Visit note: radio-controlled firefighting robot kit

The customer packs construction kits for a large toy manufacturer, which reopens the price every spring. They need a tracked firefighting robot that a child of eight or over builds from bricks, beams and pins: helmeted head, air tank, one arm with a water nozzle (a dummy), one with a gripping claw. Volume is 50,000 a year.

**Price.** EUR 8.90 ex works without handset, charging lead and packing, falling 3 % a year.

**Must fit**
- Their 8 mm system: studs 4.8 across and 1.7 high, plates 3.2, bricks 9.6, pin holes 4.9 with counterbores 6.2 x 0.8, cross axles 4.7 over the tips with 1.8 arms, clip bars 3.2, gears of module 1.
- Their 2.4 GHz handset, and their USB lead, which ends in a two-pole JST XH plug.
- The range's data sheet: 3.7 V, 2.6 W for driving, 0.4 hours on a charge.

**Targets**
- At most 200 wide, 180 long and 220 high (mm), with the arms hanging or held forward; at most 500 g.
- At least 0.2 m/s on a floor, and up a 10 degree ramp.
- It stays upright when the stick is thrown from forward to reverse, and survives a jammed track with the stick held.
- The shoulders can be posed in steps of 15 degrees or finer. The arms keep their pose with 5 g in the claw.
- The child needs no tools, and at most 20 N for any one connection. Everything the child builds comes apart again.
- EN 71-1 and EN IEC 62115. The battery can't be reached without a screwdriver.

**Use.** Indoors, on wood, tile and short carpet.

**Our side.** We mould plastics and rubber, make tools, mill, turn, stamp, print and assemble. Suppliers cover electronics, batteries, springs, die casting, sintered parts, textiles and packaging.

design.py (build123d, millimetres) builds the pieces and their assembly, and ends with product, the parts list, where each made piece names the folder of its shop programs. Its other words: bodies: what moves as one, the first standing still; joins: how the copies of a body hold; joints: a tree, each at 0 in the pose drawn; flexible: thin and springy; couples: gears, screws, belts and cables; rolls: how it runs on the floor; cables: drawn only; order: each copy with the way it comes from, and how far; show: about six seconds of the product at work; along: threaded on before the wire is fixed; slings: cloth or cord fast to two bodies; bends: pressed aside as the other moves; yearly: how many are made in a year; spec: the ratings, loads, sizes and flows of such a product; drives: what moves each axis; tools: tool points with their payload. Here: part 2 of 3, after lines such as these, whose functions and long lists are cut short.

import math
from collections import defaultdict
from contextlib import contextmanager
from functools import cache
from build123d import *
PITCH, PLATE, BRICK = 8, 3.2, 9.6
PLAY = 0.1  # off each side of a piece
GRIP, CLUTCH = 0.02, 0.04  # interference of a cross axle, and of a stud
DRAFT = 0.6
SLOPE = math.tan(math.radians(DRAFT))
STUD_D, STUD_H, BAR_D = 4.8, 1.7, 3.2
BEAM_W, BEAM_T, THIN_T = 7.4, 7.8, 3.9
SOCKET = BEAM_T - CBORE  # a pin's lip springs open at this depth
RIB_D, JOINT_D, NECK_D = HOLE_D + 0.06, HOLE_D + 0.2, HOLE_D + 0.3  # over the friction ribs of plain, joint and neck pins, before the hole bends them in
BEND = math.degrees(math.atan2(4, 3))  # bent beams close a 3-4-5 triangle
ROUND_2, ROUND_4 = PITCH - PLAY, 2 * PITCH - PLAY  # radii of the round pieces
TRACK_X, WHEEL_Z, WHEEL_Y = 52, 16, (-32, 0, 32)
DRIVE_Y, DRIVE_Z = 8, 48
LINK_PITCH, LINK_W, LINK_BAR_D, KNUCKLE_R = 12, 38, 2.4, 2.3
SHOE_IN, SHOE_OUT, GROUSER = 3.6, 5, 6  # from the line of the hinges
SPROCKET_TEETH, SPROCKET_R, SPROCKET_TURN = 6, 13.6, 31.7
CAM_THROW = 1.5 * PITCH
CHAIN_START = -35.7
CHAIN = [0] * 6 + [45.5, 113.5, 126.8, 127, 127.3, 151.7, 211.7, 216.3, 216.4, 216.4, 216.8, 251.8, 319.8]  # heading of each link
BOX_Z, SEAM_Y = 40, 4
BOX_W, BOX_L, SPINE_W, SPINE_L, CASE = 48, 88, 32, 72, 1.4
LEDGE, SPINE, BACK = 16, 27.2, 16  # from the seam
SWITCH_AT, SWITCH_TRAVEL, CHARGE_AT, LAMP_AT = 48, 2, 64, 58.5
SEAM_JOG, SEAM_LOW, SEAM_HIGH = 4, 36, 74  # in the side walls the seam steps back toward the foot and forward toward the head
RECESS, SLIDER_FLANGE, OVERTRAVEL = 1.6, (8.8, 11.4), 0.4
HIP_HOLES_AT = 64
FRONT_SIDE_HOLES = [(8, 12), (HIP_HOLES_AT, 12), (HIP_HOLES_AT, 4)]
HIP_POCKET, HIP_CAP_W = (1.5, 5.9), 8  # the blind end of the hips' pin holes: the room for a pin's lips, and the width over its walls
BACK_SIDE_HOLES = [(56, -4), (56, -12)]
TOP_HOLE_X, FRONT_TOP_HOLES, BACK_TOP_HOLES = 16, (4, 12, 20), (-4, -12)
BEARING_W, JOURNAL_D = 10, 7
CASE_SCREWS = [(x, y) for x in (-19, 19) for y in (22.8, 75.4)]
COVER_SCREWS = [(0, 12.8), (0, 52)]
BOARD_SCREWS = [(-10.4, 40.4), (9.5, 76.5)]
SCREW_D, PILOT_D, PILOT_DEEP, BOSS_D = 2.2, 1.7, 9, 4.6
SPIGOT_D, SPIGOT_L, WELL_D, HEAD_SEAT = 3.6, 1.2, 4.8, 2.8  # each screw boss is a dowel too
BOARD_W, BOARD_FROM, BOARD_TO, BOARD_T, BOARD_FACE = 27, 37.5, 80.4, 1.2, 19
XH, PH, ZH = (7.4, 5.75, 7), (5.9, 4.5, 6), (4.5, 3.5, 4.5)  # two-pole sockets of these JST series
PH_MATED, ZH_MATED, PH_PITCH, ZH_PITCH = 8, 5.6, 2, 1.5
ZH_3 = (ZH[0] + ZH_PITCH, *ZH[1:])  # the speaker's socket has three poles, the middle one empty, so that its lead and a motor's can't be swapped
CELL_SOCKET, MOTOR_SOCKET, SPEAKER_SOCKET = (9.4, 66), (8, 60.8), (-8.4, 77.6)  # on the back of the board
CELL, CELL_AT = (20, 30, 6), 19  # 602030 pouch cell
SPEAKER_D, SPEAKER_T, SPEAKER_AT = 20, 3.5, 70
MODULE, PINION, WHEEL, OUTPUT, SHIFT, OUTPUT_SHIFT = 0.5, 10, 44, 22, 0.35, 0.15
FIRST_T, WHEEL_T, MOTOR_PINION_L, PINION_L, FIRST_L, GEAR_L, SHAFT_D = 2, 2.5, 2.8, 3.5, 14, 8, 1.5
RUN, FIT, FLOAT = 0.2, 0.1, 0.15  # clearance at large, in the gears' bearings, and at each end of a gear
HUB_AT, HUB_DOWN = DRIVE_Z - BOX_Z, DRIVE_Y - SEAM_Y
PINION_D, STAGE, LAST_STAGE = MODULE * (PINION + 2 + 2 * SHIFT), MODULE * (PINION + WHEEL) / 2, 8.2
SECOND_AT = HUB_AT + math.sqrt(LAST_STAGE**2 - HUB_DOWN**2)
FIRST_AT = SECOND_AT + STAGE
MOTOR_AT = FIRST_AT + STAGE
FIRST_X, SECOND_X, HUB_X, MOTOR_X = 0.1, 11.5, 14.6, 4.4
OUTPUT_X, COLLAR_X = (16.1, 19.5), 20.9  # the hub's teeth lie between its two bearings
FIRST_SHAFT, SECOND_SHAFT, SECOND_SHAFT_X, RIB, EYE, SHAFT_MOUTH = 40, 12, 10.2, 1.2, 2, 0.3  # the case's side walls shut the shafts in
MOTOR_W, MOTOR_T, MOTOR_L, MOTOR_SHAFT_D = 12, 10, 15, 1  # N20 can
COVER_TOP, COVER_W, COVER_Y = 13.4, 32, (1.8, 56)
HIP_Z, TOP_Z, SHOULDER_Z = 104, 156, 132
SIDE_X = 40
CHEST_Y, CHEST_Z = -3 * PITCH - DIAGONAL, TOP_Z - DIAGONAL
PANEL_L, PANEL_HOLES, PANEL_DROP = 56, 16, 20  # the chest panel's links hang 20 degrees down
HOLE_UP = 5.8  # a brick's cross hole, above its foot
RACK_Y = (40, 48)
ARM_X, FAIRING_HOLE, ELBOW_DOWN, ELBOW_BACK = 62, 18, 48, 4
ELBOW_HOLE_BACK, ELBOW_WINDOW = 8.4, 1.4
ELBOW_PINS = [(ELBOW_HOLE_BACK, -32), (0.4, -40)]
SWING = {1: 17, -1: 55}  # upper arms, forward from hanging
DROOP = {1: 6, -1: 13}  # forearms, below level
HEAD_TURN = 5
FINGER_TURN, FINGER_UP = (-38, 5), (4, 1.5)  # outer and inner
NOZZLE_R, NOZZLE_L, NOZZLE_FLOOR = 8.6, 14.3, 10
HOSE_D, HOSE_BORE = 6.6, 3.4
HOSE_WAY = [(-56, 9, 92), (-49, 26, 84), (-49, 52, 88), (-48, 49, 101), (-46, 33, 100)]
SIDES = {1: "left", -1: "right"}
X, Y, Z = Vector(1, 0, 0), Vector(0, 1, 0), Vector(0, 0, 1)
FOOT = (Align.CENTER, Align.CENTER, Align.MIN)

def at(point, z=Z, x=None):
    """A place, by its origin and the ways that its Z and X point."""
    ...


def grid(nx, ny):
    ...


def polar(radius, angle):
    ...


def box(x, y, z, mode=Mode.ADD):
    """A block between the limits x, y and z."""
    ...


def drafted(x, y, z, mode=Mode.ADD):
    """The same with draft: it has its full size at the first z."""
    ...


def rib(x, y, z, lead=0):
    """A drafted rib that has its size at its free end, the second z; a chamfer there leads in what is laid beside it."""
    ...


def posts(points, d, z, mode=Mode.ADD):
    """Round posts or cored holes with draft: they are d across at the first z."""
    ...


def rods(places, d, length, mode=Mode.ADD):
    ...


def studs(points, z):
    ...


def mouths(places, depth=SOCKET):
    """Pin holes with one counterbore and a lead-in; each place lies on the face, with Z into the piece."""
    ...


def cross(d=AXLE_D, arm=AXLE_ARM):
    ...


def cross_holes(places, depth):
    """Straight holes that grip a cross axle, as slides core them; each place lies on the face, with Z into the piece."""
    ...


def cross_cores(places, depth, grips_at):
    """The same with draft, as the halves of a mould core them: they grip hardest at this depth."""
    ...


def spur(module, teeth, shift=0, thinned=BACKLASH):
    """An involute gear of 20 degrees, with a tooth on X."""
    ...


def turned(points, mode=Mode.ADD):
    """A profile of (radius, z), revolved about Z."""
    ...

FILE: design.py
def make_nozzle():
    """A grooved hub with a cupped mouth."""
    outside = [(7.8, 0), (7.8, 1.2), (6.8, 1.4), (6.8, 2.6), (8.2, 2.8), (8.2, 4.2), (6.8, 4.4), (6.8, 5.6), (8.2, 5.8), (8.2, 7), (7.4, 7.2), (7.4, 8.4), (NOZZLE_R, 8.8), (NOZZLE_R, NOZZLE_L)]
    inside = [(7.4, NOZZLE_L), (7.2, NOZZLE_FLOOR), (3.6, NOZZLE_FLOOR), (3.5, 11.4), (0, 11.4), (0, 0), (3.4, 0), (3.5, 8.4), (5.4, 8.4), (5.5, 0)]
    with BuildPart() as part:
        turned(outside + inside)
        cross_holes([Pos()], NOZZLE_L)
    return part.part


# ---------------------------------------------------------------- power box

HALF_W = BOX_W / 2 - PLAY
CASE_X, CASE_Y = (-HALF_W, HALF_W), (PLAY, BOX_L - PLAY)
SPINE_X = (PLAY - SPINE_W / 2, SPINE_W / 2 - PLAY)
HUB_RIB, HUB_PAD = (HUB_X, OUTPUT_X[0] - FLOAT), (COLLAR_X + FLOAT, HALF_W - 1)
FIRST_RIB = (FIRST_X + FIRST_L + FLOAT, FIRST_X + FIRST_L + FLOAT + 2 * RIB)
SECOND_RIBS = (SECOND_SHAFT_X - RIB, SECOND_X - FLOAT), (SECOND_X + GEAR_L + FLOAT, HALF_W - CASE - RUN)
SHAFT_BORES = ((FIRST_AT, FIRST_RIB[0] - RUN, FIRST_RIB[1]), (SECOND_AT, SECOND_SHAFT_X - PLAY, SECOND_RIBS[1][1]))  # y, and the x of floor and mouth
FOOT_SOCKETS, FOOT_BLOCK = [x for x, _ in grid(3, 1)], SECOND_RIBS[0][1] - PLAY
SWITCH_H, KNOB_W, SLIDER_T, KNOB_DEEP = 3.5, 1.5, 1.1, 1.8
SLIDER_FOOT = SPINE - RECESS - CASE - SLIDER_T - 0.3


def inside(span):
    return span[0] + CASE, span[1] - CASE


def side_sockets(holes, floor):
    """Bosses and pin holes in both side walls; holes are (y, z), and the bosses stand on the floor."""
    for s in SIDES:
        for y, z in holes:
            rods([at((s * (HALF_W - SOCKET), y, z), s * X)], BEAM_W - 0.4, SOCKET - 1)
            drafted((s * (HALF_W - SOCKET + 0.05), s * (HALF_W - 1)), (y - BEAM_W / 2, y + BEAM_W / 2), (floor, z))
    mouths([at((s * HALF_W, y, z), -s * X) for s in SIDES for y, z in holes], SOCKET + 0.4)


def blind_ends():
    # they shut the hips' pin holes, so that no axle or long pin reaches the board's plugs and leads
    floor, (gap, width) = LEDGE - CASE, HIP_POCKET
    shoulder = HALF_W - SOCKET + SLOPE * floor
    for s in SIDES:
        rib((s * inside(SPINE_X)[1], s * (shoulder + RIB)), (HIP_HOLES_AT - HIP_CAP_W / 2, HIP_HOLES_AT + HIP_CAP_W / 2), (floor, 0))
        drafted((s * (shoulder - gap), s * shoulder), (HIP_HOLES_AT - width / 2, HIP_HOLES_AT + width / 2), (0, floor), Mode.SUBTRACT)
    mouths([at((s * HALF_W, y, z), -s * X) for s in SIDES for y, z in FRONT_SIDE_HOLES if y == HIP_HOLES_AT], SOCKET + PLAY)


def top_sockets(holes, floor):
    top = CASE_Y[1]
    for x in (-TOP_HOLE_X, TOP_HOLE_X):
        nearest = min(holes, key=abs)
        rods([at((x, top - SOCKET + 0.2, nearest), Y)], BEAM_W - 0.4, SOCKET - 1.2)
        drafted((x - BEAM_W / 2, x + BEAM_W / 2), (top - SOCKET + 0.05, top - 1), (floor, nearest))
    mouths([at((x, top, z), -Y) for x in (-TOP_HOLE_X, TOP_HOLE_X) for z in holes], SOCKET + 0.4)


def jog(low, gap=0):
    """The side walls' strip between the seam's plane and its step near the foot, or near the head."""
    start, end, deep = (SEAM_LOW + gap, CASE_Y[0] - gap, -SEAM_JOG - gap) if low else (SEAM_HIGH - gap, CASE_Y[1] + gap, SEAM_JOG + gap)
    with BuildSketch(Plane.YZ) as strip:
        Polygon((start, 0), (start + deep, deep), (end, deep), (end, 0), align=None)
    return strip.sketch


def seam(low):
    """Each half's side walls reach into the other's at one end, and give way to them at the other."""
    for s in SIDES:
        with BuildPart(mode=Mode.PRIVATE) as tongue:
            drafted((s * (HALF_W - CASE), s * HALF_W), CASE_Y, (0, -SEAM_JOG if low else SEAM_JOG))
            extrude(jog(low), BOX_W, both=True, mode=Mode.INTERSECT)
        add(tongue.part)
        extrude(Pos(s * (HALF_W - CASE - PLAY)) * jog(not low, PLAY), 2 * CASE, dir=s * X, mode=Mode.SUBTRACT)


def spigots(points, way):
    # on the ends of screw bosses, with the pilot holes
    r, tip = SPIGOT_D / 2, way * SPIGOT_L
    with BuildPart(mode=Mode.PRIVATE) as spigot:
        turned([(0, 0), (r, 0), (r, tip - way * 0.3), (r - 0.3, tip), (0, tip)])
    add([Pos(*p) * spigot.part for p in points])
    posts(points, PILOT_D + 0.1, (tip, -way * PILOT_DEEP), Mode.SUBTRACT)


def screw_wells(points, face):
    # from this outer face down to the seam, where they take the spigots
    way = math.copysign(1, face)
    posts(points, WELL_D + 2, (face - way * CASE, 0))
    posts(points, WELL_D, (face, way * HEAD_SEAT), Mode.SUBTRACT)
    for d, deep in ((SCREW_D + RUN, HEAD_SEAT), (SPIGOT_D + FIT, SPIGOT_L + PLAY)):
        rods([at((*p, 0), way * Z) for p in points], d, deep, Mode.SUBTRACT)


def flare(x, y, width, deep):
    """The lead-in at the mouth of a seat that runs along X in the seam's plane."""
    wide, narrow = width / 2 + 2 * abs(deep), width / 2 - abs(deep)
    with BuildSketch(Plane.YZ.offset(min(x))) as mouth:
        Polygon((y - wide, deep), (y - narrow, -2 * deep), (y + narrow, -2 * deep), (y + wide, deep), align=None)
    extrude(mouth.sketch, max(x) - min(x), dir=X, mode=Mode.SUBTRACT)


def shaft_bore(y, foot, mouth, s):
    # it grips a steel shaft, and has a lead-in
    r = (SHAFT_D - GRIP) / 2
    with BuildPart(mode=Mode.PRIVATE) as core:
        turned([(0, foot), (r, foot), (r, mouth - SHAFT_MOUTH), (r + SHAFT_MOUTH + PLAY, mouth + PLAY), (0, mouth + PLAY)])
    add(at((0, y, 0), s * X) * core.part, mode=Mode.SUBTRACT)


def motor_seats(floor):
    # the case and the gear cover have the same, face to face
    for s in SIDES:
        for x in ((MOTOR_X - RIB, MOTOR_X + RIB), (HUB_X - RUN, HUB_X - RUN + RIB)):
            rib([s * v for v in x], (MOTOR_AT - 7.8, MOTOR_AT + 7.8), (floor, 0))
        extrude(at((s * MOTOR_X, MOTOR_AT, 0), s * X) * motor_section(), MOTOR_L, mode=Mode.SUBTRACT)
        rods([at((s * MOTOR_X, MOTOR_AT, 0), -s * X)], PINION_D + 3 * RUN, 2 * RIB, Mode.SUBTRACT)
        flare((s * MOTOR_X, s * (MOTOR_X + MOTOR_L)), MOTOR_AT, MOTOR_W, math.copysign(0.5, -floor))


def journals():
    rods([at((s * (HUB_X - 1), HUB_AT, -HUB_DOWN), s * X) for s in SIDES], JOURNAL_D + FIT, BOX_W / 4, Mode.SUBTRACT)


def make_box_front():
    """The studded half of the power box."""
    rows = [PITCH * (k + 0.5) for k in range(BOX_L // PITCH)]
    ledge_studs = [(s * 2.5 * PITCH, y) for s in SIDES for y in rows[:5] + rows[8:9]]
    floor, well, slot = SPINE - CASE, SPINE - RECESS, 2.6 + SWITCH_TRAVEL / 2 + OVERTRAVEL
    with BuildSketch() as spine:
        Polygon((SPINE_X[0], CASE_Y[0]), (SPINE_X[1], CASE_Y[0]), (SPINE_X[1], SPINE_L), (HALF_W, SPINE_L), (HALF_W, CASE_Y[1]),
                (-HALF_W, CASE_Y[1]), (-HALF_W, SPINE_L), (SPINE_X[0], SPINE_L), align=None)
    with BuildPart() as part:
        drafted(CASE_X, CASE_Y, (0, LEDGE))
        extrude(spine.sketch, SPINE, taper=DRAFT)
        drafted(inside(CASE_X), inside(CASE_Y), (0, LEDGE - CASE), Mode.SUBTRACT)
        extrude(offset(spine.sketch, -CASE, kind=Kind.INTERSECTION, mode=Mode.PRIVATE), floor, taper=DRAFT, mode=Mode.SUBTRACT)
        # studs: five rows on the spine, two pairs beside the socket, two rows across the head, hollow ones on the ledges
        studs([(x, y) for x, _ in grid(4, 1) for y in rows[:5]] + [(s * 1.5 * PITCH, y) for s in SIDES for y in rows[7:9]], SPINE)
        studs([(x, y) for x, _ in grid(6, 1) for y in rows[-2:] if y == rows[-1] or abs(x) > PITCH], SPINE)
        studs(ledge_studs, LEDGE)
        rods([(*p, LEDGE) for p in ledge_studs], BAR_D - 0.2, STUD_H, Mode.SUBTRACT)
        # the switch's well and slot, four label pads, the lamp, and the charge socket's bevelled window, from which a JST XH plug's head stands 1.6 proud
        box((-8, 8), (SWITCH_AT - 8.2, SWITCH_AT + 8.2), (well - CASE, floor))
        box((-6.6, 6.6), (SWITCH_AT - 6.8, SWITCH_AT + 6.8), (well, SPINE), Mode.SUBTRACT)
        box((-3.2, 3.2), (SWITCH_AT - slot, SWITCH_AT + slot), (well - CASE, well), Mode.SUBTRACT)
        with BuildSketch(Plane.XY.offset(SPINE)):
            with Locations(*[(s * 12, y) for s in SIDES for y in rows[5:7]]):
                RectangleRounded(5.6, 5.6, 1)
        extrude(amount=0.4)
        with BuildSketch(Plane.XY.offset(SPINE)) as window:
            with Locations((0, CHARGE_AT)):
                Rectangle(XH[0] + 1.8, XH[1] + 1.8)
        extrude(window.sketch, -0.6, taper=45, mode=Mode.SUBTRACT)
        extrude(offset(window.sketch, -0.6, mode=Mode.PRIVATE), -CASE, mode=Mode.SUBTRACT)
        rods([(0, LAMP_AT, floor)], 1.6, CASE, Mode.SUBTRACT)
        with BuildSketch(Plane.XY.offset(floor)):  # vents
            with Locations((0, SPINE_L - 1)), GridLocations(PITCH, 2.4, 2, 2):
                Rectangle(5, 1.1)
        extrude(amount=CASE, mode=Mode.SUBTRACT)
        # the upper halves of the outer output bearings
        for s in SIDES:
            rib([s * x for x in HUB_PAD], (HUB_AT - BEARING_W / 2, HUB_AT + BEARING_W / 2 - RUN), (LEDGE - CASE, -HUB_DOWN), 0.3)
        side_sockets(FRONT_SIDE_HOLES, LEDGE - CASE)
        blind_ends()
        top_sockets(FRONT_TOP_HOLES, floor)
        # screw bosses and the cell's ribs
        for x, y in CASE_SCREWS:
            foot = floor if y > SPINE_L else LEDGE - CASE
            drafted((x, math.copysign(HALF_W - 1, x)), (y - 1.2, y + 1.2), (foot, 0))
            posts([(x, y)], BOSS_D, (foot, 0))
        posts(BOARD_SCREWS, BOSS_D, (floor, BOARD_FACE))
        spigots(CASE_SCREWS, -1)
        posts(BOARD_SCREWS, PILOT_D + 0.1, (BOARD_FACE, floor), Mode.SUBTRACT)
        for s in SIDES:
            box((s * (CELL[0] / 2 + 0.3), s * (CELL[0] / 2 + 1.3)), (CELL_AT - 10, CELL_AT + 10), (floor - 3, floor))
        seam(low=True)
        journals()
    return part.part


def make_box_back():
    # the plain half of the power box, which carries the drives
    floor = CASE - BACK
    with BuildPart() as part:
        drafted(CASE_X, CASE_Y, (0, -BACK))
        drafted(inside(CASE_X), inside(CASE_Y), (0, floor), Mode.SUBTRACT)
        # this one moulding sets all the gears' centres: closed bores for the shafts, half seats for hubs and motors
        for s in SIDES:
            for x, y in ((FIRST_RIB, FIRST_AT), *[(x, SECOND_AT) for x in SECOND_RIBS]):
                rib([s * v for v in x], (y - EYE, y + EYE), (floor, EYE), 0.3)
            drafted((s * (SECOND_RIBS[0][0] + PLAY), s * (SECOND_SHAFT_X + 0.4)), (PITCH + RIB / 2, SECOND_AT), (floor, -EYE))
            for bore in SHAFT_BORES:
                shaft_bore(*bore, s)
            rib([s * x for x in HUB_RIB], (1, HUB_AT + BEARING_W / 2), (floor, -HUB_DOWN), 0.3)
            rib([s * x for x in HUB_PAD], (1, SECOND_AT + 1.6), (floor, -HUB_DOWN - PLAY), 0.3)
        motor_seats(floor)
        side_sockets(BACK_SIDE_HOLES, floor)
        top_sockets(BACK_TOP_HOLES, floor)
        # three blind axle sockets in the foot, a whole pitch deep, in a block that is cored from behind
        rib((-FOOT_BLOCK, FOOT_BLOCK), (1, PITCH + RIB), (floor, -0.6))
        drafted((RIB - FOOT_BLOCK, FOOT_BLOCK - RIB), (CASE + 0.3, PITCH), (-BACK, -HUB_DOWN - BEAM_W / 2), Mode.SUBTRACT)
        cross_holes([at((x, 0, -HUB_DOWN), Y) for x in FOOT_SOCKETS], PITCH)
        # screw wells, bosses and the speaker's ring and slots
        for x, y in CASE_SCREWS:
            drafted((x, math.copysign(HALF_W - 1, x)), (y - 2.2, y + 2.2), (floor, -SEAM_JOG - PLAY if y < SEAM_LOW else 0))
        screw_wells(CASE_SCREWS, -BACK)
        posts(COVER_SCREWS, BOSS_D, (floor, 0))
        spigots(COVER_SCREWS, 1)
        seam(low=False)
        journals()
        rods([(0, SPEAKER_AT, floor)], SPEAKER_D + 2.4, 2)
        rods([(0, SPEAKER_AT, floor)], SPEAKER_D + RUN, 2, Mode.SUBTRACT)
        with BuildSketch(Plane.XY.offset(-BACK)):
            with Locations((0, SPEAKER_AT)), GridLocations(1, 3, 1, 5):
                SlotOverall(10, 1.4)
        extrude(amount=CASE, mode=Mode.SUBTRACT)
    return part.part


def make_gear_cover():
    # holds hubs and motors down in their seats, and the motors in mesh
    floor, edge, stop = COVER_TOP - CASE, COVER_W / 2, MOTOR_X + MOTOR_L + PLAY
    side = (HUB_X, edge - RUN)
    with BuildPart() as part:
        box((-edge, edge), COVER_Y, (floor, COVER_TOP))
        box((-stop - RIB - RUN, stop + RIB + RUN), (MOTOR_AT - 2, MOTOR_AT + 2), (floor, COVER_TOP))
        for s in SIDES:
            rib([s * x for x in side], (COVER_Y[0] + 0.6, HUB_AT + JOURNAL_D / 2), (floor, PLAY / 2 - HUB_DOWN))
            box((s * (HUB_X - 1), s * (edge + 1)), (HUB_AT, SECOND_AT), (-HUB_DOWN, 2 - HUB_DOWN), Mode.SUBTRACT)  # passes the second pinion
            drafted([s * x for x in side], (HUB_AT, MOTOR_AT), (floor, 6))
            rib((s * stop, s * (stop + RIB)), (MOTOR_AT - 1.5, MOTOR_AT + 1.5), (floor, 2), 0.4)
            drafted((s * (HUB_X + 0.6), s * (stop + 0.6)), (MOTOR_AT - RIB / 2, MOTOR_AT + RIB / 2), (floor, 6))
        for y, deep in ((2.1, 3), (MOTOR_AT + 6.2, 6)):  # with the side ribs, a frame that bears the gears' thrust at stall
            drafted((-15, 15), (y, y + RIB), (floor, deep))
        motor_seats(floor)
        journals()
        screw_wells(COVER_SCREWS, COVER_TOP)
    return part.part


PINION_FLOOR = 0.9
GATES, GATE_RING, GATE_WELL_D, GATE_WELL = 3, 4.4, 2.4, 0.5  # the pin gates of a wheel tear off in wells in its back


def make_motor_pinion():
    with BuildPart() as part:
        extrude(spur(MODULE, PINION, SHIFT, 0), MOTOR_PINION_L)
        rods([(0, 0, PINION_FLOOR)], MOTOR_SHAFT_D - GRIP, MOTOR_PINION_L, Mode.SUBTRACT)
    return part.part


def cluster(thick, length, teeth_from):
    """A wheel with a thrust boss on its back, and a pinion whose teeth start this far along."""
    with BuildPart() as part:
        extrude(Pos(0, 0, RUN) * spur(MODULE, WHEEL, -SHIFT), thick - RUN)
        rods([(*polar(GATE_RING, 360 * k / GATES), RUN) for k in range(GATES)], GATE_WELL_D, GATE_WELL, Mode.SUBTRACT)
        if teeth_from > thick:
            posts([(0, 0)], PINION_D + 0.3, (thick, teeth_from))
        extrude(Pos(0, 0, teeth_from) * spur(MODULE, PINION, SHIFT, 0), length - teeth_from)
        rods([(0, 0, 0)], 4, RUN)
        rods([(0, 0, 0)], SHAFT_D + FIT, length, Mode.SUBTRACT)
    return part.part


def make_first_gear():
    return cluster(FIRST_T, FIRST_L, FIRST_L - PINION_L)


def make_cluster_gear():
    return cluster(WHEEL_T, GEAR_L, WHEEL_T)


def make_output_hub():
    """Its socket is blind: an axle stops on the floor, one pitch in, and the hub's teeth pass the push to the inner bearing's rib."""
    teeth, end, r = [x - HUB_X for x in OUTPUT_X], HALF_W - HUB_X, JOURNAL_D / 2
    with BuildPart() as part:
        turned([(0, 0), (r - 0.3, 0), (r, 0.3), (r, teeth[1]), (r + 0.8, teeth[1]), (r + 0.8, COLLAR_X - HUB_X), (r, COLLAR_X - HUB_X), (r, end), (0, end)])
        extrude(Pos(0, 0, teeth[0]) * spur(MODULE, OUTPUT, OUTPUT_SHIFT), teeth[1] - teeth[0])
        cross_cores([at((0, 0, end), -Z)], PITCH - PLAY, PITCH - 2)
    return part.part


def make_slider():
    """The ribbed thumb piece of the switch; its flange runs behind the wall."""
    with BuildPart() as part:
        Box(*SLIDER_FLANGE, SLIDER_T, align=FOOT)
        box((-3, 3), (-2.6, 2.6), (SLIDER_T, SLIDER_T + CASE + 0.4))
        for y in (-2, 0, 2):
            box((-3, 3), (y - 0.5, y + 0.5), (SLIDER_T + CASE + 0.4, SLIDER_T + CASE + 1.1))
        Box(KNOB_W + RUN, KNOB_W + RUN, KNOB_DEEP, align=FOOT, mode=Mode.SUBTRACT)
    return part.part


def make_board():
    with BuildPart() as part:
        with BuildSketch():
            with Locations((0, (BOARD_FROM + BOARD_TO) / 2)):
                RectangleRounded(BOARD_W, BOARD_TO - BOARD_FROM, 1)
            with Locations(*BOARD_SCREWS):
                Circle((SCREW_D + RUN) / 2, mode=Mode.SUBTRACT)
        extrude(amount=BOARD_T)
    return part.part


# ---------------------------------------------------------------- bought parts


def motor_section():
    with BuildSketch() as section:
        Circle(MOTOR_W / 2)
        Rectangle(MOTOR_W + 1, MOTOR_T, mode=Mode.INTERSECT)
    return section.sketch


def make_motor():
    """The shaft leaves along +Z from the front face."""
    with BuildPart() as part:
        extrude(motor_section(), -MOTOR_L)
        rods([(0, 0, 0)], 4, 1)
        for s in SIDES:
            box((s * 3.6, s * 5), (-0.15, 0.15), (-MOTOR_L - 1, -MOTOR_L))
        rods([(0, 0, 2 - MOTOR_L)], MOTOR_SHAFT_D + 0.05, MOTOR_L, Mode.SUBTRACT)
    return part.part


def make_motor_shaft():
    with BuildPart() as part:
        rods([(0, 0, 2.05 - MOTOR_L)], MOTOR_SHAFT_D, MOTOR_L + MOTOR_X - 3.3)
    return part.part


def dowel(length):
    with BuildPart() as part:
        rods([(0, 0, 0)], SHAFT_D, length)
        chamfer(part.edges().filter_by(GeomType.CIRCLE), 0.15)
    return part.part


def make_first_shaft():
    return dowel(FIRST_SHAFT)


def make_second_shaft():
    return dowel(SECOND_SHAFT)


def tapping_screw(length):
    with BuildPart() as part:
        turned([(0, -length), (0.2, -length), (SCREW_D / 2, 1.76 - length), (SCREW_D / 2, 0), (2.1, 0), (2.1, 1.06), (1.4, 1.83), (0, 1.83)])
        extrude(Pos(0, 0, 0.9) * cross(2.2, 0.5), 1, mode=Mode.SUBTRACT)
    return part.part


def make_case_screw():
    return tapping_screw(9.5)


def make_board_screw():
    return tapping_screw(6.5)


def make_cell():
    with BuildPart() as part:
        Box(*CELL, align=FOOT)
        fillet(part.edges().filter_by(Axis.Y), 1.5)
    return part.part


def make_speaker():
    with BuildPart() as part:
        turned([(0, 0.6), (SPEAKER_D / 2 - 1, 0.6), (SPEAKER_D / 2 - 1, 0), (SPEAKER_D / 2, 0), (SPEAKER_D / 2, 2.2), (5.5, 2.6), (5.5, SPEAKER_T), (0, SPEAKER_T)])
    return part.part


SOCKET_WALL, SOCKET_FLOOR, KEY_W = 0.6, 1.2, 1.2


def socket(width, depth, height):
    """A shrouded header, with a keyway in one wall."""
    with BuildPart() as part:
        Box(width, depth, height, align=FOOT)
        with Locations((0, 0, SOCKET_FLOOR)):
            Box(width - 2 * SOCKET_WALL, depth - 2 * SOCKET_WALL, height, align=FOOT, mode=Mode.SUBTRACT)
        box((-KEY_W / 2, KEY_W / 2), (0, -depth), (height / 2, height), Mode.SUBTRACT)
    return part.part


def plug(width, depth, height, mated):
    """Its mate, as it stands in it: a key, and a head to pull it by."""
    with BuildPart() as part:
        with Locations((0, 0, SOCKET_FLOOR)):
            Box(width - 2 * SOCKET_WALL + GRIP, depth - 2 * SOCKET_WALL + GRIP, height - SOCKET_FLOOR, align=FOOT)
        box((PLAY - KEY_W / 2, KEY_W / 2 - PLAY), (0, -depth / 2), (height / 2 + RUN, height))
        with Locations((0, 0, height)):
            Box(width, depth, mated - height, align=FOOT)
    return part.part


def make_charge_socket():
    return socket(*XH)


def make_cell_socket():
    return socket(*PH)


def make_cell_plug():
    return plug(*PH, PH_MATED)


def make_lead_socket():
    return socket(*ZH)


def make_lead_plug():
    return plug(*ZH, ZH_MATED)


def make_speaker_socket():
    return socket(*ZH_3)


def make_speaker_plug():
    return plug(*ZH_3, ZH_MATED)


def make_switch():
    with BuildPart() as part:
        Box(3.7, 8.6, SWITCH_H, align=FOOT)
        box((-1.1, 1.1), (-1.6 - SWITCH_TRAVEL / 2, 1.6 + SWITCH_TRAVEL / 2), (0.8, 2.2), Mode.SUBTRACT)
        box((-0.8, 0.8), (-0.75 - SWITCH_TRAVEL / 2, 0.75 + SWITCH_TRAVEL / 2), (2.2, SWITCH_H), Mode.SUBTRACT)
    return part.part


def make_switch_knob():
    with BuildPart() as part:
        box((-1.05, 1.05), (-1.5, 1.5), (0.85, 2.15))
        box((-0.75, 0.75), (-0.75, 0.75), (2.15, SWITCH_H + 2))
    return part.part


def arm_frame(s):
    return Pos(0, 0, SHOULDER_Z) * Rot(-SWING[s], 0, 0)


TANK_BEND = Vector(0, 3 * PITCH, HIP_Z - PITCH)
TANK_WAY = Vector(0, *polar(1, -BEND))


def make_hose():
    """Ribbed hose with a plain cuff at each end, as it hangs from the right elbow to the tank's bracket. It carries no water."""
    start = arm_frame(-1) * at((-ARM_X, ELBOW_HOLE_BACK + BEAM_W / 2 + PLAY, -3 * PITCH), Y)
    end = at(TANK_BEND + TANK_WAY * PITCH - X * 4 * PITCH, -X)
    ways = [Plane(place).z_dir for place in (start, end)]
    points = [start.position + ways[0], *HOSE_WAY, end.position + ways[1]]
    path = Edge.make_spline(points, [ways[0], -ways[1]])
    ribs = round(path.length / 1.7)
    with BuildPart() as part:
        with BuildSketch(Plane(points[0], z_dir=ways[0])):
            Circle(HOSE_D / 2 - 0.7)
        sweep(path=path)
        with Locations(*[Location(Plane(path @ (k / ribs), z_dir=path % (k / ribs))) for k in range(1, ribs)]):
            Cylinder(HOSE_D / 2, 0.9)
        rods([place * Pos(0, 0, -6) for place in (start, end)], RIB_D, 7.2)
        with BuildSketch(Plane(points[0], z_dir=ways[0])):
            Circle(HOSE_BORE / 2)
        sweep(path=path, mode=Mode.SUBTRACT)
        rods([place * Pos(0, 0, -6) for place in (start, end)], HOSE_BORE - 0.1, 7.3, Mode.SUBTRACT)
    return part.part


# ---------------------------------------------------------------- the kit's pieces: name -> shape, material, colour

RED, YELLOW, WHITE, BLACK = "#e02a14 plastic", "#f7d81c plastic", "white plastic", "black plastic"
GREY, DARK, BLUE, TAN = "#b4b6ba plastic", "#5d6066 plastic", "#1f3fb0 plastic", "#dcc595 plastic"
ABS, POM = "ABS", "acetal (POM)"
MOULDED = {
    "Beam 2": ("beam_2", ABS, RED), "Beam 3": ("beam_3", ABS, RED), "Yellow beam 3": ("beam_3", ABS, YELLOW),
    "Beam 5": ("beam_5", ABS, RED), "Beam 6": ("beam_6", ABS, RED), "Beam 7": ("beam_7", ABS, RED), "Track beam": ("beam_9", ABS, BLACK),
    "L beam": ("l_beam", ABS, RED), "Bent beam": ("bent_beam", ABS, RED), "Double bent beam": ("double_bent_beam", ABS, RED),
    "Quarter ellipse": ("quarter_ellipse", ABS, RED), "Cam plate": ("cam_plate", ABS, BLACK), "I beam": ("i_beam", ABS, BLACK), "J beam": ("j_beam", ABS, BLACK),
    "Cross bar 7": ("cross_bar_7", ABS, RED), "Cross bar 9": ("cross_bar_9", ABS, RED),
    "Cross block 2": ("cross_block_2", ABS, RED), "Lamp block": ("cross_block_2", ABS, DARK), "Cross block 3": ("cross_block_3", ABS, RED), "Twin block": ("twin_block", ABS, BLACK),
    "Corner connector": ("corner_connector", ABS, GREY), "Tee connector": ("tee_connector", ABS, GREY), "Sleeve": ("sleeve", ABS, GREY),
    "Grey bush": ("bush", ABS, GREY), "Black bush": ("bush", ABS, BLACK), "Half bush": ("half_bush", ABS, GREY),
    "Pin": ("pin", POM, BLACK), "Blue pin": ("pin", POM, BLUE), "Mid pin": ("mid_pin", POM, BLUE), "Long pin": ("long_pin", POM, BLUE),
    "Axle pin": ("axle_pin", POM, BLUE), "Stud pin": ("stud_pin", POM, GREY), "Joint pin": ("joint_pin", POM, BLACK), "Neck pin": ("neck_pin", POM, BLUE),
    "Axle 2": ("axle_2", POM, RED), "Grey axle 3": ("axle_3", POM, GREY), "Black axle 3": ("axle_3", POM, BLACK), "Axle 4": ("axle_4", POM, TAN),
    "Axle 5": ("axle_5", POM, BLACK), "Axle 6": ("axle_6", POM, BLACK), "Wheel axle": ("wheel_axle", POM, TAN),
    "Track link": ("track_link", POM, BLACK), "Sprocket": ("sprocket", ABS, BLACK), "Road wheel": ("road_wheel", ABS, BLACK), "Wheel disc": ("wheel_disc", ABS, BLACK),
    "Curved panel": ("curved_panel", ABS, RED), "Chest panel": ("chest_panel", ABS, RED), "Grille": ("grille", ABS, GREY), "Arm fairing": ("arm_fairing", ABS, RED),
    "Turntable base": ("turntable_base", ABS, RED), "Turntable": ("turntable", POM, BLACK), "Click spring": ("click_spring", POM, BLACK),
    "Elbow link": ("elbow_link", ABS, GREY), "Elbow block": ("elbow_block", ABS, GREY),
    "Brick 1x2": ("brick_1x2", ABS, RED), "Yellow brick 1x2": ("brick_1x2", ABS, YELLOW), "Red brick 1x4": ("brick_1x4", ABS, RED), "White brick 1x4": ("brick_1x4", ABS, WHITE),
    "Plate 1x2": ("plate_1x2", ABS, RED), "Yellow plate 3x4": ("plate_3x4", ABS, YELLOW), "Red plate 3x4": ("plate_3x4", ABS, RED),
    "Tile 1x2": ("tile_1x2", ABS, RED), "Badge tile": ("tile_1x2", ABS, DARK),
    "Neck brick": ("neck_brick", ABS, DARK), "Axle brick": ("axle_brick", ABS, RED), "Hinge brick": ("hinge_brick", ABS, RED), "Inverted slope": ("inverted_slope", ABS, RED),
    "Red waist curve": ("waist_curve", ABS, RED), "White waist curve": ("waist_curve", ABS, WHITE),
    "Red waist corner": ("waist_corner", ABS, RED), "White waist corner": ("waist_corner", ABS, WHITE),
    "Red curved brick": ("curved_brick", ABS, RED), "Yellow curved brick": ("curved_brick", ABS, YELLOW), "Curved cap": ("curved_cap", ABS, RED),
    "Handle plate": ("handle_plate", ABS, GREY), "Finger": ("finger", ABS, GREY),
    "Neck plate": ("round_plate", ABS, DARK), "Lamp base": ("round_plate", ABS, GREY), "Lamp lens": ("round_plate", ABS, "clear"), "Nozzle barrel": ("round_brick", ABS, GREY), "Nozzle": ("nozzle", ABS, GREY),
    "Face brick": ("drum_brick", ABS, "#85888f plastic"), "Tank brick": ("drum_brick", ABS, RED), "Tank dome": ("tank_dome", ABS, RED),
    "Cross plate": ("cross_plate", ABS, GREY), "Helmet brim": ("brim", ABS, YELLOW), "Helmet brick": ("helmet_brick", ABS, YELLOW), "Helmet dome": ("helmet_dome", ABS, YELLOW),
    "Box front": ("box_front", ABS, GREY), "Box back": ("box_back", ABS, GREY), "Gear cover": ("gear_cover", ABS, WHITE), "Switch slider": ("slider", ABS, WHITE),
    "Motor pinion": ("motor_pinion", POM, WHITE), "First gear": ("first_gear", POM, WHITE), "Cluster gear": ("cluster_gear", POM, WHITE), "Output hub": ("output_hub", POM, RED),
}
SPRINGY = ("Joint pin", "Neck pin", "Click spring", "Finger")  # drawn as moulded, a few tenths into what they press on
MOTOR, SWITCH = "brushed can motor, N20 size, 3.7 V 0.35 A, knurled shaft", "slide switch SS12D00G2 0.5 A"

BOUGHT = {
    "Motor": ("motor", dict(bought=MOTOR, finish="zinc steel", material="steel", grams=5)),
    "Motor shaft": ("motor_shaft", dict(bought=MOTOR, finish="steel", material="steel")),
    "First shaft": ("first_shaft", dict(bought=f"ISO2338 {SHAFT_D}x{FIRST_SHAFT}")),
    "Second shaft": ("second_shaft", dict(bought=f"ISO2338 {SHAFT_D}x{SECOND_SHAFT}")),
    "Case screw": ("case_screw", dict(bought="TAPPING 2.2x9.5")),
    "Board screw": ("board_screw", dict(bought="TAPPING 2.2x6.5")),
    "Cell": ("cell", dict(bought="lithium-polymer cell 602030, 3.7 V 300 mAh 10 C, with a protection circuit that has its own thermistor", finish="aluminium", grams=7)),
    "Speaker": ("speaker", dict(bought="speaker 20 mm, 16 ohm 0.5 W", finish=BLACK, grams=2.5)),
    "Switch": ("switch", dict(bought=SWITCH, finish="zinc steel", grams=0.3)),
    "Switch knob": ("switch_knob", dict(bought=SWITCH, finish=BLACK, grams=0.05)),
    "Charge socket": ("charge_socket", dict(bought="JST B2B-XH-A socket, 3 A", finish=WHITE, grams=0.25)),
    "Cell socket": ("cell_socket", dict(bought="JST B2B-PH-K socket, 2 A", finish=WHITE, grams=0.12)),
    "Cell plug": ("cell_plug", dict(bought="JST PHR-2 plug with crimped contacts, 2 A", finish=WHITE, grams=0.1)),
    "Lead socket": ("lead_socket", dict(bought="JST B2B-ZR socket, 1 A", finish=WHITE, grams=0.06)),
    "Lead plug": ("lead_plug", dict(bought="JST ZHR-2 plug with crimped contacts, 1 A", finish=WHITE, grams=0.05)),
    "Speaker socket": ("speaker_socket", dict(bought="JST B3B-ZR socket, 1 A", finish=WHITE, grams=0.08)),
    "Speaker plug": ("speaker_plug", dict(bought="JST ZHR-3 plug with crimped contacts in its outer poles, 1 A", finish=WHITE, grams=0.06)),
    "Hose": ("hose", dict(bought="ribbed soft hose 7 mm with cuffs", finish="#77797e plastic", material="TPE", grams=2.5, flexible=True)),
}


# ---------------------------------------------------------------- building instructions


class Instructions:
    """Keeps each copy's place, body and joins, and the steps that put it there."""

    def __init__(self):
        self.places, self.bodies, self.joins = defaultdict(list), defaultdict(list, frame=[]), []
        self.steps, self.body, self.frame = [], "frame", Location()

    def way(self, way):
        return [round(v, 4) for v in Vector((self.frame * Pos(way)).position - self.frame.position)]

    def place(self, piece, place, body=None):
        self.places[piece].append(self.frame * place)
        copy = f"{piece}-{len(self.places[piece])}"
        self.bodies[body or self.body].append(copy)
        return copy

    def put(self, piece, place, way=None, snap=(), press=(), body=None):
        """One step: the piece comes from this way, snaps onto some copies and is pressed onto others."""
        copy = self.place(piece, place, body)
        self.link([copy], snap, press)
        self.step([copy], way)
        return copy

    def link(self, copies, snap=(), press=()):
        self.joins += [[a, b, how] for how, others in (("snap", snap), ("press", press)) for a in copies for b in others]

    def step(self, copies, way=None):
        self.steps.append({"put": copies} if way is None else {"put": copies, "from": self.way(way), "travel": 16})

    def moves(self, copies, *path):
        """A step of several straight moves, listed from the copies' place outward."""
        self.steps.append({"put": copies, "path": [self.way(move) for move in path]})

    @contextmanager
    def aside(self, name, way=None, path=()):
        """Builds a group on the table, then puts it on from this way, or along this path."""
        outer, self.steps = self.steps, []
        yield
        outer.append({"group": name, "steps": self.steps})
        self.steps = outer
        if path:
            self.moves([f"@{name}"], *path)
        else:
            self.step([f"@{name}"], way)

    @contextmanager
    def on(self, body, frame=None):
        before = self.body, self.frame
        self.body, self.frame = body, frame or self.frame
        yield
        self.body, self.frame = before


kit = Instructions()
put = kit.put
BOX = at((0, SEAM_Y, BOX_Z), -Y)


def spun(point, s, angle):
    """On an axle across the robot, with Z outward and X turned this far up from +Y."""
    return at(point, s * X, (0, *polar(1, angle)))


def meshed(turn, teeth, mate_teeth, toward):
    """The turn of a gear's mate, which lies in the direction 'toward' from it."""
    return toward + 180 + 180 / mate_teeth - (turn - toward) * teeth / mate_teeth


UNDER = BOARD_FACE - BOARD_T
LEADS = [(kind, BOX * at((*point, UNDER), -Z, X * math.copysign(1, point[0]))) for kind, point in
         (("Cell", CELL_SOCKET), *[("Lead", (s * MOTOR_SOCKET[0], MOTOR_SOCKET[1])) for s in SIDES], ("Speaker", SPEAKER_SOCKET))]


def build_power_box():
    # built at the factory
    second_turn = meshed(SPROCKET_TURN, OUTPUT, PINION, math.degrees(math.atan2(SECOND_AT - HUB_AT, -HUB_DOWN)))
    first_turn = meshed(second_turn, WHEEL, PINION, 90)
    motor_turn = meshed(first_turn, WHEEL, PINION, 90)
    back = put("Box back", BOX)
    speaker = put("Speaker", BOX * Pos(0, SPEAKER_AT, CASE - BACK), -Y)
    # from the lowest up: one hand lowers a gear beside its mate and moves it into mesh, the other pushes its shaft in from the side, where the seam steps down
    hubs = {s: put("Output hub", spun((s * HUB_X, DRIVE_Y, DRIVE_Z), s, SPROCKET_TURN), -Y, body=f"{side} sprocket") for s, side in SIDES.items()}
    unmesh, lift = 2 * MODULE + PLAY, -Y * 2 * BACK
    for s, side in SIDES.items():
        gear = kit.place("Cluster gear", spun((s * SECOND_X, SEAM_Y, BOX_Z + SECOND_AT), s, second_turn), f"{side} second gear")
        kit.moves([gear], Vector(0, -HUB_DOWN, SECOND_AT - HUB_AT).normalized() * unmesh, lift)
        put("Second shaft", at((s * SECOND_SHAFT_X, SEAM_Y, BOX_Z + SECOND_AT), s * X), s * X, press=[back])
    for s, side in SIDES.items():
        kit.moves([kit.place("First gear", spun((s * FIRST_X, SEAM_Y, BOX_Z + FIRST_AT), s, first_turn), f"{side} first gear")], Z * unmesh, lift)
    shaft = kit.place("First shaft", at((-FIRST_SHAFT / 2, SEAM_Y, BOX_Z + FIRST_AT), X))
    kit.moves([shaft], X * BOX_W)
    kit.link([shaft], press=[back])
    for s, side in SIDES.items():  # a motor is laid in its seat and slid along it, into mesh
        face = at((s * MOTOR_X, SEAM_Y, BOX_Z + MOTOR_AT), -s * X, Z)
        with kit.aside(f"{side} motor", path=(s * X * (FIRST_T - PLAY), lift)), kit.on(f"{side} rotor"):
            motor, shaft = kit.place("Motor", face, "frame"), kit.place("Motor shaft", face)
            kit.step([motor, shaft])
            put("Motor pinion", spun((s * (FIRST_X + RUN), SEAM_Y, BOX_Z + MOTOR_AT), s, motor_turn), -s * X, press=[shaft])
    put("Gear cover", BOX, -Y)
    for point in COVER_SCREWS:
        put("Case screw", BOX * Pos(*point, HEAD_SEAT), -Y)
    with kit.aside("front half", -Y):
        front = put("Box front", BOX)
        cell = put("Cell", BOX * Pos(0, CELL_AT, SPINE - CASE - CELL[2]), Y)
        put("Switch slider", BOX * Pos(0, SWITCH_AT + SWITCH_TRAVEL / 2, SLIDER_FOOT), Y, body="slider")
        with kit.aside("board", Y), kit.on("slider"):
            board = put("Board", BOX * Pos(0, 0, UNDER), body="frame")
            switch = kit.place("Switch", BOX * Pos(0, SWITCH_AT, BOARD_FACE), "frame")
            knob = kit.place("Switch knob", BOX * Pos(0, SWITCH_AT + SWITCH_TRAVEL / 2, BOARD_FACE))
            kit.step([switch, knob], -Y)
            soldered = [switch, put("Charge socket", BOX * Pos(0, CHARGE_AT, BOARD_FACE), -Y, body="frame")]
            sockets = [put(f"{kind} socket", place, Y, body="frame") for kind, place in LEADS]
        for point in BOARD_SCREWS:
            put("Board screw", BOX * at((*point, UNDER), -Z), Y)
        for (kind, place), mate in zip(LEADS, sockets):  # while the two halves lie open, side by side
            put(f"{kind} plug", place, Y, press=[mate])
    for point in CASE_SCREWS:
        put("Case screw", BOX * at((*point, -HEAD_SEAT), -Z), Y)
    kit.joins += [[speaker, back, "glue"], *[[copy, board, "solder"] for copy in soldered + sockets]]
    kit.joins.append([cell, front, "glue"])  # it is held by double-sided tape
    return front, back, hubs


AXLE_HEAD_X = TRACK_X - 1.5 * PITCH + 0.05
WHEEL_STACK = (("Road wheel", TRACK_X), ("Wheel disc", TRACK_X + 4.05), ("Half bush", TRACK_X + 10))


POST_X = PITCH + CAM_THROW


def build_track(s, front, hub):
    """The frame hangs on a pin in the box's side and on the twin block, which reaches under the box; returns that block."""
    side, out = SIDES[s], s * X
    middle = (WHEEL_Z + DRIVE_Z) / 2
    top = put("Pin", at((s * 24, -PITCH, DRIVE_Z), out), out, snap=[front])
    with kit.aside(f"{side} upright", out):  # the block's pinned end, behind the upright
        inner = put("I beam", at((s * 28, 0, middle), X), snap=[top])
        pins = [put("Pin", at((s * 28, PITCH / 2, z), Y), Y, snap=[inner]) for z in (middle, middle + PITCH)]
        block = put("Twin block", at((s * POST_X, DRIVE_Y, BOX_Z - 4), Y, out), Y, snap=pins)
    tie = put("Pin", at((s * 32, 0, DRIVE_Z), out), out, snap=[inner])
    feet = [put("Long pin", at((s * 32, y, WHEEL_Z), out), out, snap=[inner]) for y in (-PITCH, PITCH)]
    put("J beam", at((s * 36, 0, middle), X), out, snap=[tie], press=feet)
    with kit.aside(f"{side} bogie", out):
        put("Track beam", at((s * 44, WHEEL_Y[0], WHEEL_Z), X), snap=feet)
        for k, y in enumerate(WHEEL_Y[1:], 2):
            with kit.on(f"{side} wheel {k}"):
                shaft = put("Wheel axle", at((s * AXLE_HEAD_X, y, WHEEL_Z), out), -out)
                for piece, x in WHEEL_STACK:
                    put(piece, at((s * x, y, WHEEL_Z), out), out, press=[shaft])
    with kit.on(f"{side} sprocket"):
        shaft = put("Axle 5", spun((s * 16, DRIVE_Y, DRIVE_Z), s, SPROCKET_TURN), out, press=[hub])
        for piece, x in (("Black bush", 44), ("Sprocket", TRACK_X)):
            put(piece, spun((s * x, DRIVE_Y, DRIVE_Z), s, SPROCKET_TURN), out, press=[shaft])
    return block


def build_chain(s):
    """Each link is clipped onto the bar of the one ahead. The last is hooked in behind and swung shut; then the front wheel goes in."""
    hinge, links = Vector(s * TRACK_X, CHAIN_START, GROUSER), []
    for heading in CHAIN:
        bar, outward = hinge, Vector(0, *polar(1, heading - 90))
        links.append((kit.place("Track link", at(bar, outward, -X)), outward))
        hinge += Vector(0, *polar(LINK_PITCH, heading))
    kit.joins += [[a[0], b[0], "snap"] for a, b in zip(links, links[1:] + links[:1])]
    for link, outward in links[-2::-1]:
        kit.step([link], outward)
    behind = CHAIN[-2]
    kit.steps.append({"put": [links[-1][0]], "turn": {"at": list(bar), "axis": list(X), "angle": behind - CHAIN[-1]},
                      "path": [[0, *polar(3.6, behind + 90)], [0, *polar(20, behind)]]})
    with kit.on(f"{SIDES[s]} wheel 1"):
        wheel, shaft = (kit.place(piece, at((s * x, WHEEL_Y[0], WHEEL_Z), s * X)) for piece, x in (WHEEL_STACK[0], ("Wheel axle", AXLE_HEAD_X)))
        kit.steps += [{"put": [wheel], "path": [[0, 12, 5], [s * 30, 0, 0]]}, {"put": [shaft], "path": [[-s * 34, 0, 0], [0, -40, 0]]}]
        kit.link([shaft], press=[wheel])
        for piece, x in WHEEL_STACK[1:]:
            put(piece, at((s * x, WHEEL_Y[0], WHEEL_Z), s * X), s * X, press=[shaft])


def build_skid(back, blocks):
    """The cross member under the power box: it ties the two track frames to each other and to the box's foot."""
    stems = {s: put("Black axle 3", at((s * PITCH, DRIVE_Y, BOX_Z - 2 * PITCH)), -Z, press=[back]) for s in SIDES}
    put("Cross block 3", at((0, DRIVE_Y, BOX_Z - 4)), -Z, press=stems.values())
    for s in SIDES:
        cams = [put("Cam plate", at((s * PITCH, DRIVE_Y, z), Z, s * X), -Z, press=[stems[s]]) for z in (BOX_Z - 10, BOX_Z - 14)]
        put("Black axle 3", at((s * POST_X, DRIVE_Y, BOX_Z - 3 * PITCH)), -Z, press=[*cams, blocks[s]])


def build_waist(front):
    spine, ledge = SEAM_Y - SPINE, SEAM_Y - LEDGE
    for k, colour in enumerate(("Red", "White", "Red")):
        z = BOX_Z + (2.5 + k) * PITCH
        base = put(f"{colour} brick 1x4", at((0, spine, z), -Y), -Y, press=[front])
        for s in SIDES:
            put(f"{colour} waist curve", at((s * PITCH, spine - BRICK, z), -Y, s * X), -Y, press=[base])
            put(f"{colour} waist corner", at((s * 3 * PITCH, ledge, z), -Y, s * X), -Y, press=[front])


def build_tank(back):
    # the air tank behind the waist, on two bent beams
    centre = TANK_BEND + TANK_WAY * 3 * PITCH

    def bracket(s, way, more=()):
        pins = [put("Pin", at((s * 24, y, TANK_BEND.Z), X), s * X, snap=[back]) for y in (PITCH, 2 * PITCH)]
        return put("Bent beam", at(TANK_BEND + X * 28 * s, -X, TANK_WAY), way, snap=[*pins, *more])

    right = bracket(-1, -X)
    with kit.aside("tank", X):
        core = put("Axle 4", at(centre - X * 16, X))
        first = put("Tank brick", at(centre - X * BRICK, X), X, press=[core])
        second = put("Tank brick", at(centre, X), X, press=[core, first])
        ends = {}
        for s in SIDES:
            cap = put("Tank dome", at(centre + X * BRICK * s, s * X), s * X, press=[core] + [second] * (s > 0))
            ends[s] = put("Axle pin", at(centre + X * 24 * s, -s * X), s * X, press=[cap])
    kit.link([ends[-1]], snap=[right])
    bracket(1, X, [ends[1]])
    return right


HIP_TIP = Vector(0, -3 * PITCH, HIP_Z) + Vector(0, *polar(2 * PITCH, 180 - BEND))
HANGER = Vector(0, *polar(1, 180 + PANEL_DROP))
FLAP = HIP_TIP + HANGER * PITCH


def build_hips(front):
    """The lower frame of the chest. The panel slung between its sides swings up over the charge socket; returns it with one of its pins."""
    pegs, beams = {}, {}
    for s in (-1, 1):
        out = s * X
        pins = [put("Pin", at((s * 24, y, HIP_Z), out), out, snap=[front]) for y in (-PITCH, 0)]
        hip = put("L beam", at((s * 28, -PITCH, HIP_Z), -X), out, snap=pins)
        pins = [put("Mid pin", at((s * 32, y, HIP_Z), out), out, snap=[hip]) for y in (PITCH, 3 * PITCH)]
        put("Quarter ellipse", at((s * 34, -PITCH, HIP_Z), -X), out, press=pins)
        if s > 0:
            with kit.aside("chest panel", X):
                panel = put("Chest panel", at(FLAP, -Y, -X), body="chest flap")
                put("Grille", at(FLAP, -Y, -X), Y, press=[panel], body="chest flap")
                for t in SIDES:
                    pin = put("Joint pin", at(FLAP + X * 28 * t, X, Z), t * X)
                    hanger = put("Beam 2", at(HIP_TIP + X * 32 * t, X, HANGER), t * X, snap=[pin])
                    pegs[t] = put("Joint pin", at(HIP_TIP + X * 36 * t, X), t * X, snap=[hanger])
        beams[s] = put("Bent beam", at((s * SIDE_X, -3 * PITCH, HIP_Z), X), out, snap=pins)
    for s in SIDES:
        kit.link([pegs[s]], snap=[beams[s]])
    return [pin, panel]


def build_rail(name, middle, along, posts_):
    """Two corner connectors on an axle, pushed down onto two posts."""
    with kit.aside(name, Z):
        rod = put("Grey axle 3", at(middle - along * 12, along, Z))
        if along == Y:
            put("Grey bush", at(middle, along, Z), along, press=[rod])
        for s, post in zip(SIDES, posts_):
            put("Corner connector", at(middle + along * 16 * s, Z.cross(along) * s, -Z), along * s, press=[rod, post])


def build_rack():
    """The stacks and rails behind the head; returns the pins at its ends."""
    z, pins = TOP_Z - PITCH, {s: [] for s in SIDES}
    with kit.aside("rack", X):
        bar = put("Cross bar 7", at((0, RACK_Y[0], z)))
        stacks = [put("Axle 6", at((s * 16, RACK_Y[0], z - 4)), Z, press=[bar]) for s in SIDES]
        pegs = [put("Pin", at((s * PITCH, RACK_Y[0], z + 4)), Z, snap=[bar]) for s in SIDES]
        put("Beam 3", at((-PITCH, RACK_Y[0], TOP_Z)), Z, snap=pegs)
        for s in SIDES:
            put("Beam 2", at((s * 16, RACK_Y[0], TOP_Z), Z, Y), Z)
        with kit.aside("rear bar", -Z):
            rear = put("Cross bar 7", at((0, RACK_Y[1], z)))
            stubs = [put("Grey axle 3", at((s * 16, RACK_Y[1], z)), Z, press=[rear]) for s in SIDES]
        for s, stack, stub in zip(SIDES, stacks, stubs):
            for y, shaft, holder in zip(RACK_Y, (stack, stub), (bar, rear)):
                put("Half bush", at((s * 16, y, TOP_Z + 6)), Z, press=[shaft])
                pins[s].append(put("Axle pin", at((s * 28, y, z), -s * X), s * X, press=[holder]))
        with kit.aside("stack tie", Z):
            rod = put("Grey axle 3", at((-12, RACK_Y[0], TOP_Z + 12), X))
            put("Grey bush", at((0, RACK_Y[0], TOP_Z + 12), X), X, press=[rod])
            for s, stack in zip(SIDES, stacks):
                put("Tee connector", at((s * 16, RACK_Y[0], TOP_Z + 12), Z, -s * X), s * X, press=[rod, stack])
        build_rail("rear rail", Vector(0, RACK_Y[1], TOP_Z + 20), X, stubs)
        for s, stack in zip(SIDES, stacks):
            put("Sleeve", at((s * 16, RACK_Y[0], TOP_Z + 33)), Z, press=[stack])
    return pins


def build_lamp_bar():
    """The bar across the chest, with both lamps; returns the axles at its ends."""
    z, ends = CHEST_Z - 2 * PITCH, {}
    with kit.aside("lamp bar", X):
        bar = put("Cross bar 9", at((0, CHEST_Y, z)))
        for s in SIDES:
            lamp = Vector(s * 32, CHEST_Y, z + PITCH)
            ends[s] = put("Axle 2", at((s * 28, CHEST_Y, z), s * X), s * X, press=[bar])
            pin = put("Pin", at((s * 24, CHEST_Y, z + 4)), Z, snap=[bar])
            block = put("Lamp block", at(lamp, -Y, -s * X), Z, snap=[pin])
            core = put("Axle 2", at(lamp + Y * 3.8, -Y), -Y, press=[block])
            base = put("Lamp base", at(lamp - Y * 3.8, -Y), -Y, press=[core])
            put("Lamp lens", at(lamp - Y * (3.8 + PLATE), -Y), -Y, press=[core, base])
    return ends


def build_chest(front, back):
    """Returns the shoulders' click springs."""
    # the cross bars
    top, sill_z, beam_z = BOX_Z + BOX_L, SHOULDER_Z - 2 * PITCH, TOP_Z - PITCH
    bars, clicks, rear_beams, side_beams = {}, {}, {}, {}
    for y, half in ((-PITCH, front), (PITCH, back)):
        pins = [put("Axle pin", at((s * TOP_HOLE_X, y, top)), Z, snap=[half]) for s in SIDES]
        bars[y] = put("Cross bar 7", at((0, y, SHOULDER_Z)), Z, press=pins)
    for s in (-1, 1):
        out, pegs = s * X, defaultdict(list)
        for y, bar in bars.items():
            pin = put("Axle pin", at((s * 28, y, SHOULDER_Z), -out), out, press=[bar])
            upright = put("Beam 6", at((s * 32, y, sill_z), X, Z), out, snap=[pin])
            for z in (sill_z, SHOULDER_Z - PITCH, SHOULDER_Z + PITCH, TOP_Z):
                pegs[z].append(put("Pin", at((s * 36, y, z), out), out, snap=[upright]))
            pegs[beam_z].append(put("Long pin", at((s * 36, y, beam_z), -out), out, press=[upright]))
        put("Beam 5", at((s * SIDE_X, -PITCH, sill_z), X), out, snap=pegs[sill_z])
        base = put("Turntable base", at((s * SIDE_X, 0, SHOULDER_Z), X), out, snap=pegs[SHOULDER_Z - PITCH] + pegs[SHOULDER_Z + PITCH])
        put("Joint pin", at((s * 44, 0, SHOULDER_Z), out), out, snap=[base])
        clicks[s] = put("Click spring", at((s * (SIDE_X + BEAM_T / 2), 0, SHOULDER_Z), out), out)
        put("Yellow beam 3", at((s * SIDE_X, -PITCH, beam_z), X), out, snap=pegs[beam_z])
        liner = put("Beam 5", at((s * 24, -PITCH, beam_z), X), -out, snap=pegs[beam_z])
        pins = [put("Pin", at((s * 28, y, beam_z), out), out, snap=[liner]) for y in (2 * PITCH, 3 * PITCH)]
        if s > 0:
            rack, lamp_bar = build_rack(), build_lamp_bar()
        rear_beams[s] = put("Beam 5", at((s * 32, 2 * PITCH, beam_z), X), out, snap=pins)
        with kit.aside(f"{SIDES[s]} chest side", out):
            side_beams[s] = put("Double bent beam", at((s * SIDE_X, -3 * PITCH, TOP_Z), X), snap=pegs[TOP_Z])
            slope = Vector(0, *polar(1, 45))
            pins = [put("Long pin", at(Vector(s * 36, CHEST_Y, CHEST_Z) + slope * k * PITCH, -out), -out, snap=[side_beams[s]]) for k in (0, 1)]
            put("Beam 3", at((s * 32, CHEST_Y, CHEST_Z), X, slope), -out, press=pins)
            put("Beam 3", at((s * 24, CHEST_Y, CHEST_Z), X, slope), -out, snap=pins)
            stubs = []
            for t in SIDES:
                pin = put("Pin", at((s * 36, t * 3 * PITCH, TOP_Z), out), -out, snap=[side_beams[s]])
                block = put("Cross block 2", at((s * 32, t * 2 * PITCH, TOP_Z), Z, t * Y), -out, snap=[pin])
                stubs.append(put("Axle 2", at((s * 32, t * 2 * PITCH, TOP_Z - 4)), Z, press=[block]))
            build_rail(f"{SIDES[s]} rail", Vector(s * 32, 0, TOP_Z + 16), Y, stubs)
    for s in SIDES:
        kit.link([rear_beams[s]], snap=rack[s])
        kit.link([side_beams[s]], press=[lamp_bar[s]])
    return clicks


NECK = Vector(0, SEAM_Y - SPINE - PLATE - HOLE_UP, BOX_Z + BOX_L)


def build_neck(front):
    foot = Vector(0, SEAM_Y - SPINE, NECK.Z - 4)
    plate = put("Plate 1x2", at(foot, -Y), -Y, press=[front])
    return put("Neck brick", at(foot - Y * PLATE, -Y), -Y, press=[plate])


def build_head():
    with kit.on("head", Pos(NECK) * Rot(0, 0, HEAD_TURN)), kit.aside("head", Z):
        pin = put("Neck pin", Pos())
        below, z = [], 0
        for piece, height in (("Neck plate", PLATE), ("Face brick", BRICK), ("Cross plate", PLATE), ("Helmet brim", 2 * PLATE), ("Helmet brick", BRICK)):
            below = [put(piece, Pos(0, 0, z), Z, press=below + [pin] * (z < PITCH))]
            z += height
        put("Helmet dome", Pos(0, 0, z), Z, press=below)
        badge = Vector(0, -ROUND_4, z - BRICK + HOLE_UP)
        stud = put("Stud pin", at(badge, -Y), -Y, snap=below)
        put("Badge tile", at(badge + Z * 4, -Y, Z), -Y, press=[stud])
    return pin


def forearm_frame(s):
    return arm_frame(s) * Pos(0, ELBOW_BACK, -ELBOW_DOWN) * Rot(SWING[s] + DROOP[s], 0, 0)


CORE_X = ARM_X + PITCH / 2  # the foot of the hinge brick
FIST = -3.5 * PITCH  # the forearm's front row of studs
BARS = [Vector(x + PLATE / 2, FIST - PITCH, z) for x, z in zip((CORE_X + BRICK, CORE_X - 2 * PLATE), FINGER_UP)]


def build_forearm(s):
    """A stack of bricks with its studs outward: the left carries the claw, the right the nozzle. Returns the hinge brick."""
    out, claw = s * X, s > 0

    def lay(piece, x, y, z=0, along=Z, on=(), way=out):
        return put(piece, at((s * x, y, z), out, along), way, press=on)

    plate = put("Yellow plate 3x4" if claw else "Red plate 3x4", at((s * (CORE_X - PLATE), -2.5 * PITCH, 0), out, Z))
    for y in (-1.5 * PITCH, -2.5 * PITCH):
        lay("Inverted slope", CORE_X - PLATE - BRICK, y, on=[plate], way=-out)
    hinge = lay("Hinge brick", CORE_X, -2 * PITCH, along=Y, on=[plate])
    fist = lay("Brick 1x2" if claw else "Axle brick", CORE_X, FIST, on=[plate])
    for t in SIDES:
        edge = lay("Yellow brick 1x2", CORE_X, -2 * PITCH, t * 1.5 * PITCH, Y, [plate])
        lay("Yellow curved brick" if claw else "Red curved brick", CORE_X, FIST, t * 1.5 * PITCH, t * Z, [plate])
        for y in (-1.5 * PITCH, -2.5 * PITCH):
            lay("Curved cap", CORE_X + BRICK, y, t * PITCH, t * Z, [hinge, edge])
    first = "Handle plate" if claw else "Plate 1x2"
    outer = lay(first, CORE_X + BRICK, FIST, along=-Z, on=[fist])
    lay("Tile 1x2", CORE_X + BRICK + PLATE, FIST, along=-Z, on=[outer])
    last = inner = lay(first, CORE_X - 2 * PLATE, FIST, along=-Z, on=[plate], way=-out)
    for k in (3, 4) if claw else (3,):
        last = lay("Plate 1x2", CORE_X - k * PLATE, FIST, along=-Z, on=[last], way=-out)
    if claw:
        for name, bar, turn, handle in zip(("outer", "inner"), BARS, FINGER_TURN, (outer, inner)):
            way = Vector(*polar(1, turn - 90))
            put("Finger", at(bar, Z, way), way, snap=[handle], body=f"{name} finger")
    else:
        mouth = Vector(s * (CORE_X + HOLE_UP), FIST - 4, 0)
        core = put("Axle 4", at(mouth + Y * PITCH, -Y), -Y, press=[fist])
        put("Nozzle barrel", at(mouth, -Y), -Y, press=[core])
        put("Nozzle", at(mouth - Y * (BRICK + STUD_H), -Y), -Y, press=[core])
    return hinge


def build_arm(s):
    """In the arm's frame Z runs up the arm and -Y is its front. Returns the copies at its joints."""
    side, out, x = SIDES[s], s * X, s * ARM_X
    with kit.on(f"{side} arm", arm_frame(s)), kit.aside(f"{side} arm", out):
        spine = put("Beam 7", at((x, 0, 4 * PITCH), Y, -Z))
        pins = [put("Pin", at((x, 4, z), Y), Y, snap=[spine]) for z in (-PITCH, PITCH)]
        table = put("Turntable", at((s * (SIDE_X + PITCH), 0, 0), out, -s * Z), Y, snap=pins)
        tube = put("Long pin", at((x, -4, 4 * PITCH), -Y), -Y, snap=[spine])
        key = put("Axle pin", at((x, -4, 0), -Y), -Y, snap=[spine])
        fairing = put("Arm fairing", at((x, -4 - PLAY, 0), -Y, -s * Z), -Y, snap=[tube], press=[key])
        with kit.aside(f"{side} elbow", Y):
            link = put("Elbow link", at((x, 0, 0), X))
            put("Long pin", at((x, -4, -4 * PITCH), -Y, Z), -Y, snap=[link, fairing])
            put("Axle pin", at((x, -4, -3 * PITCH), -Y, Z), -Y, snap=[link], press=[fairing])
            pins = [put("Pin", at((s * CORE_X, y, z), out), out, snap=[link]) for y, z in ELBOW_PINS]
            put("Elbow block", at((x + s * PITCH, 0, 0), X), out, snap=pins)
            pivot = put("Joint pin", at((s * CORE_X, ELBOW_BACK, -ELBOW_DOWN), out), out, snap=[link])
        with kit.on(f"{side} forearm", forearm_frame(s)), kit.aside(f"{side} forearm", out):
            hinge = build_forearm(s)
        edge = x + s * FAIRING_HOLE
        pins = [put("Blue pin", at((edge, -4, t * PANEL_HOLES), Y), Y, snap=[fairing]) for t in SIDES]
        with kit.aside(f"{side} side panel", Y):
            panel = put("Curved panel", at((edge, 0, 0), out, -s * Z), snap=pins)
            pin = put("Pin", at((edge, 0, -PANEL_L / 2), Z, Y), -Z, snap=[panel])
            put("Beam 2", at((edge, 0, -4 * PITCH), Z, -Y), -Z, snap=[pin])
    return dict(table=table, link=link, pivot=pivot, hinge=hinge)


box_front, box_back, hubs = build_power_box()
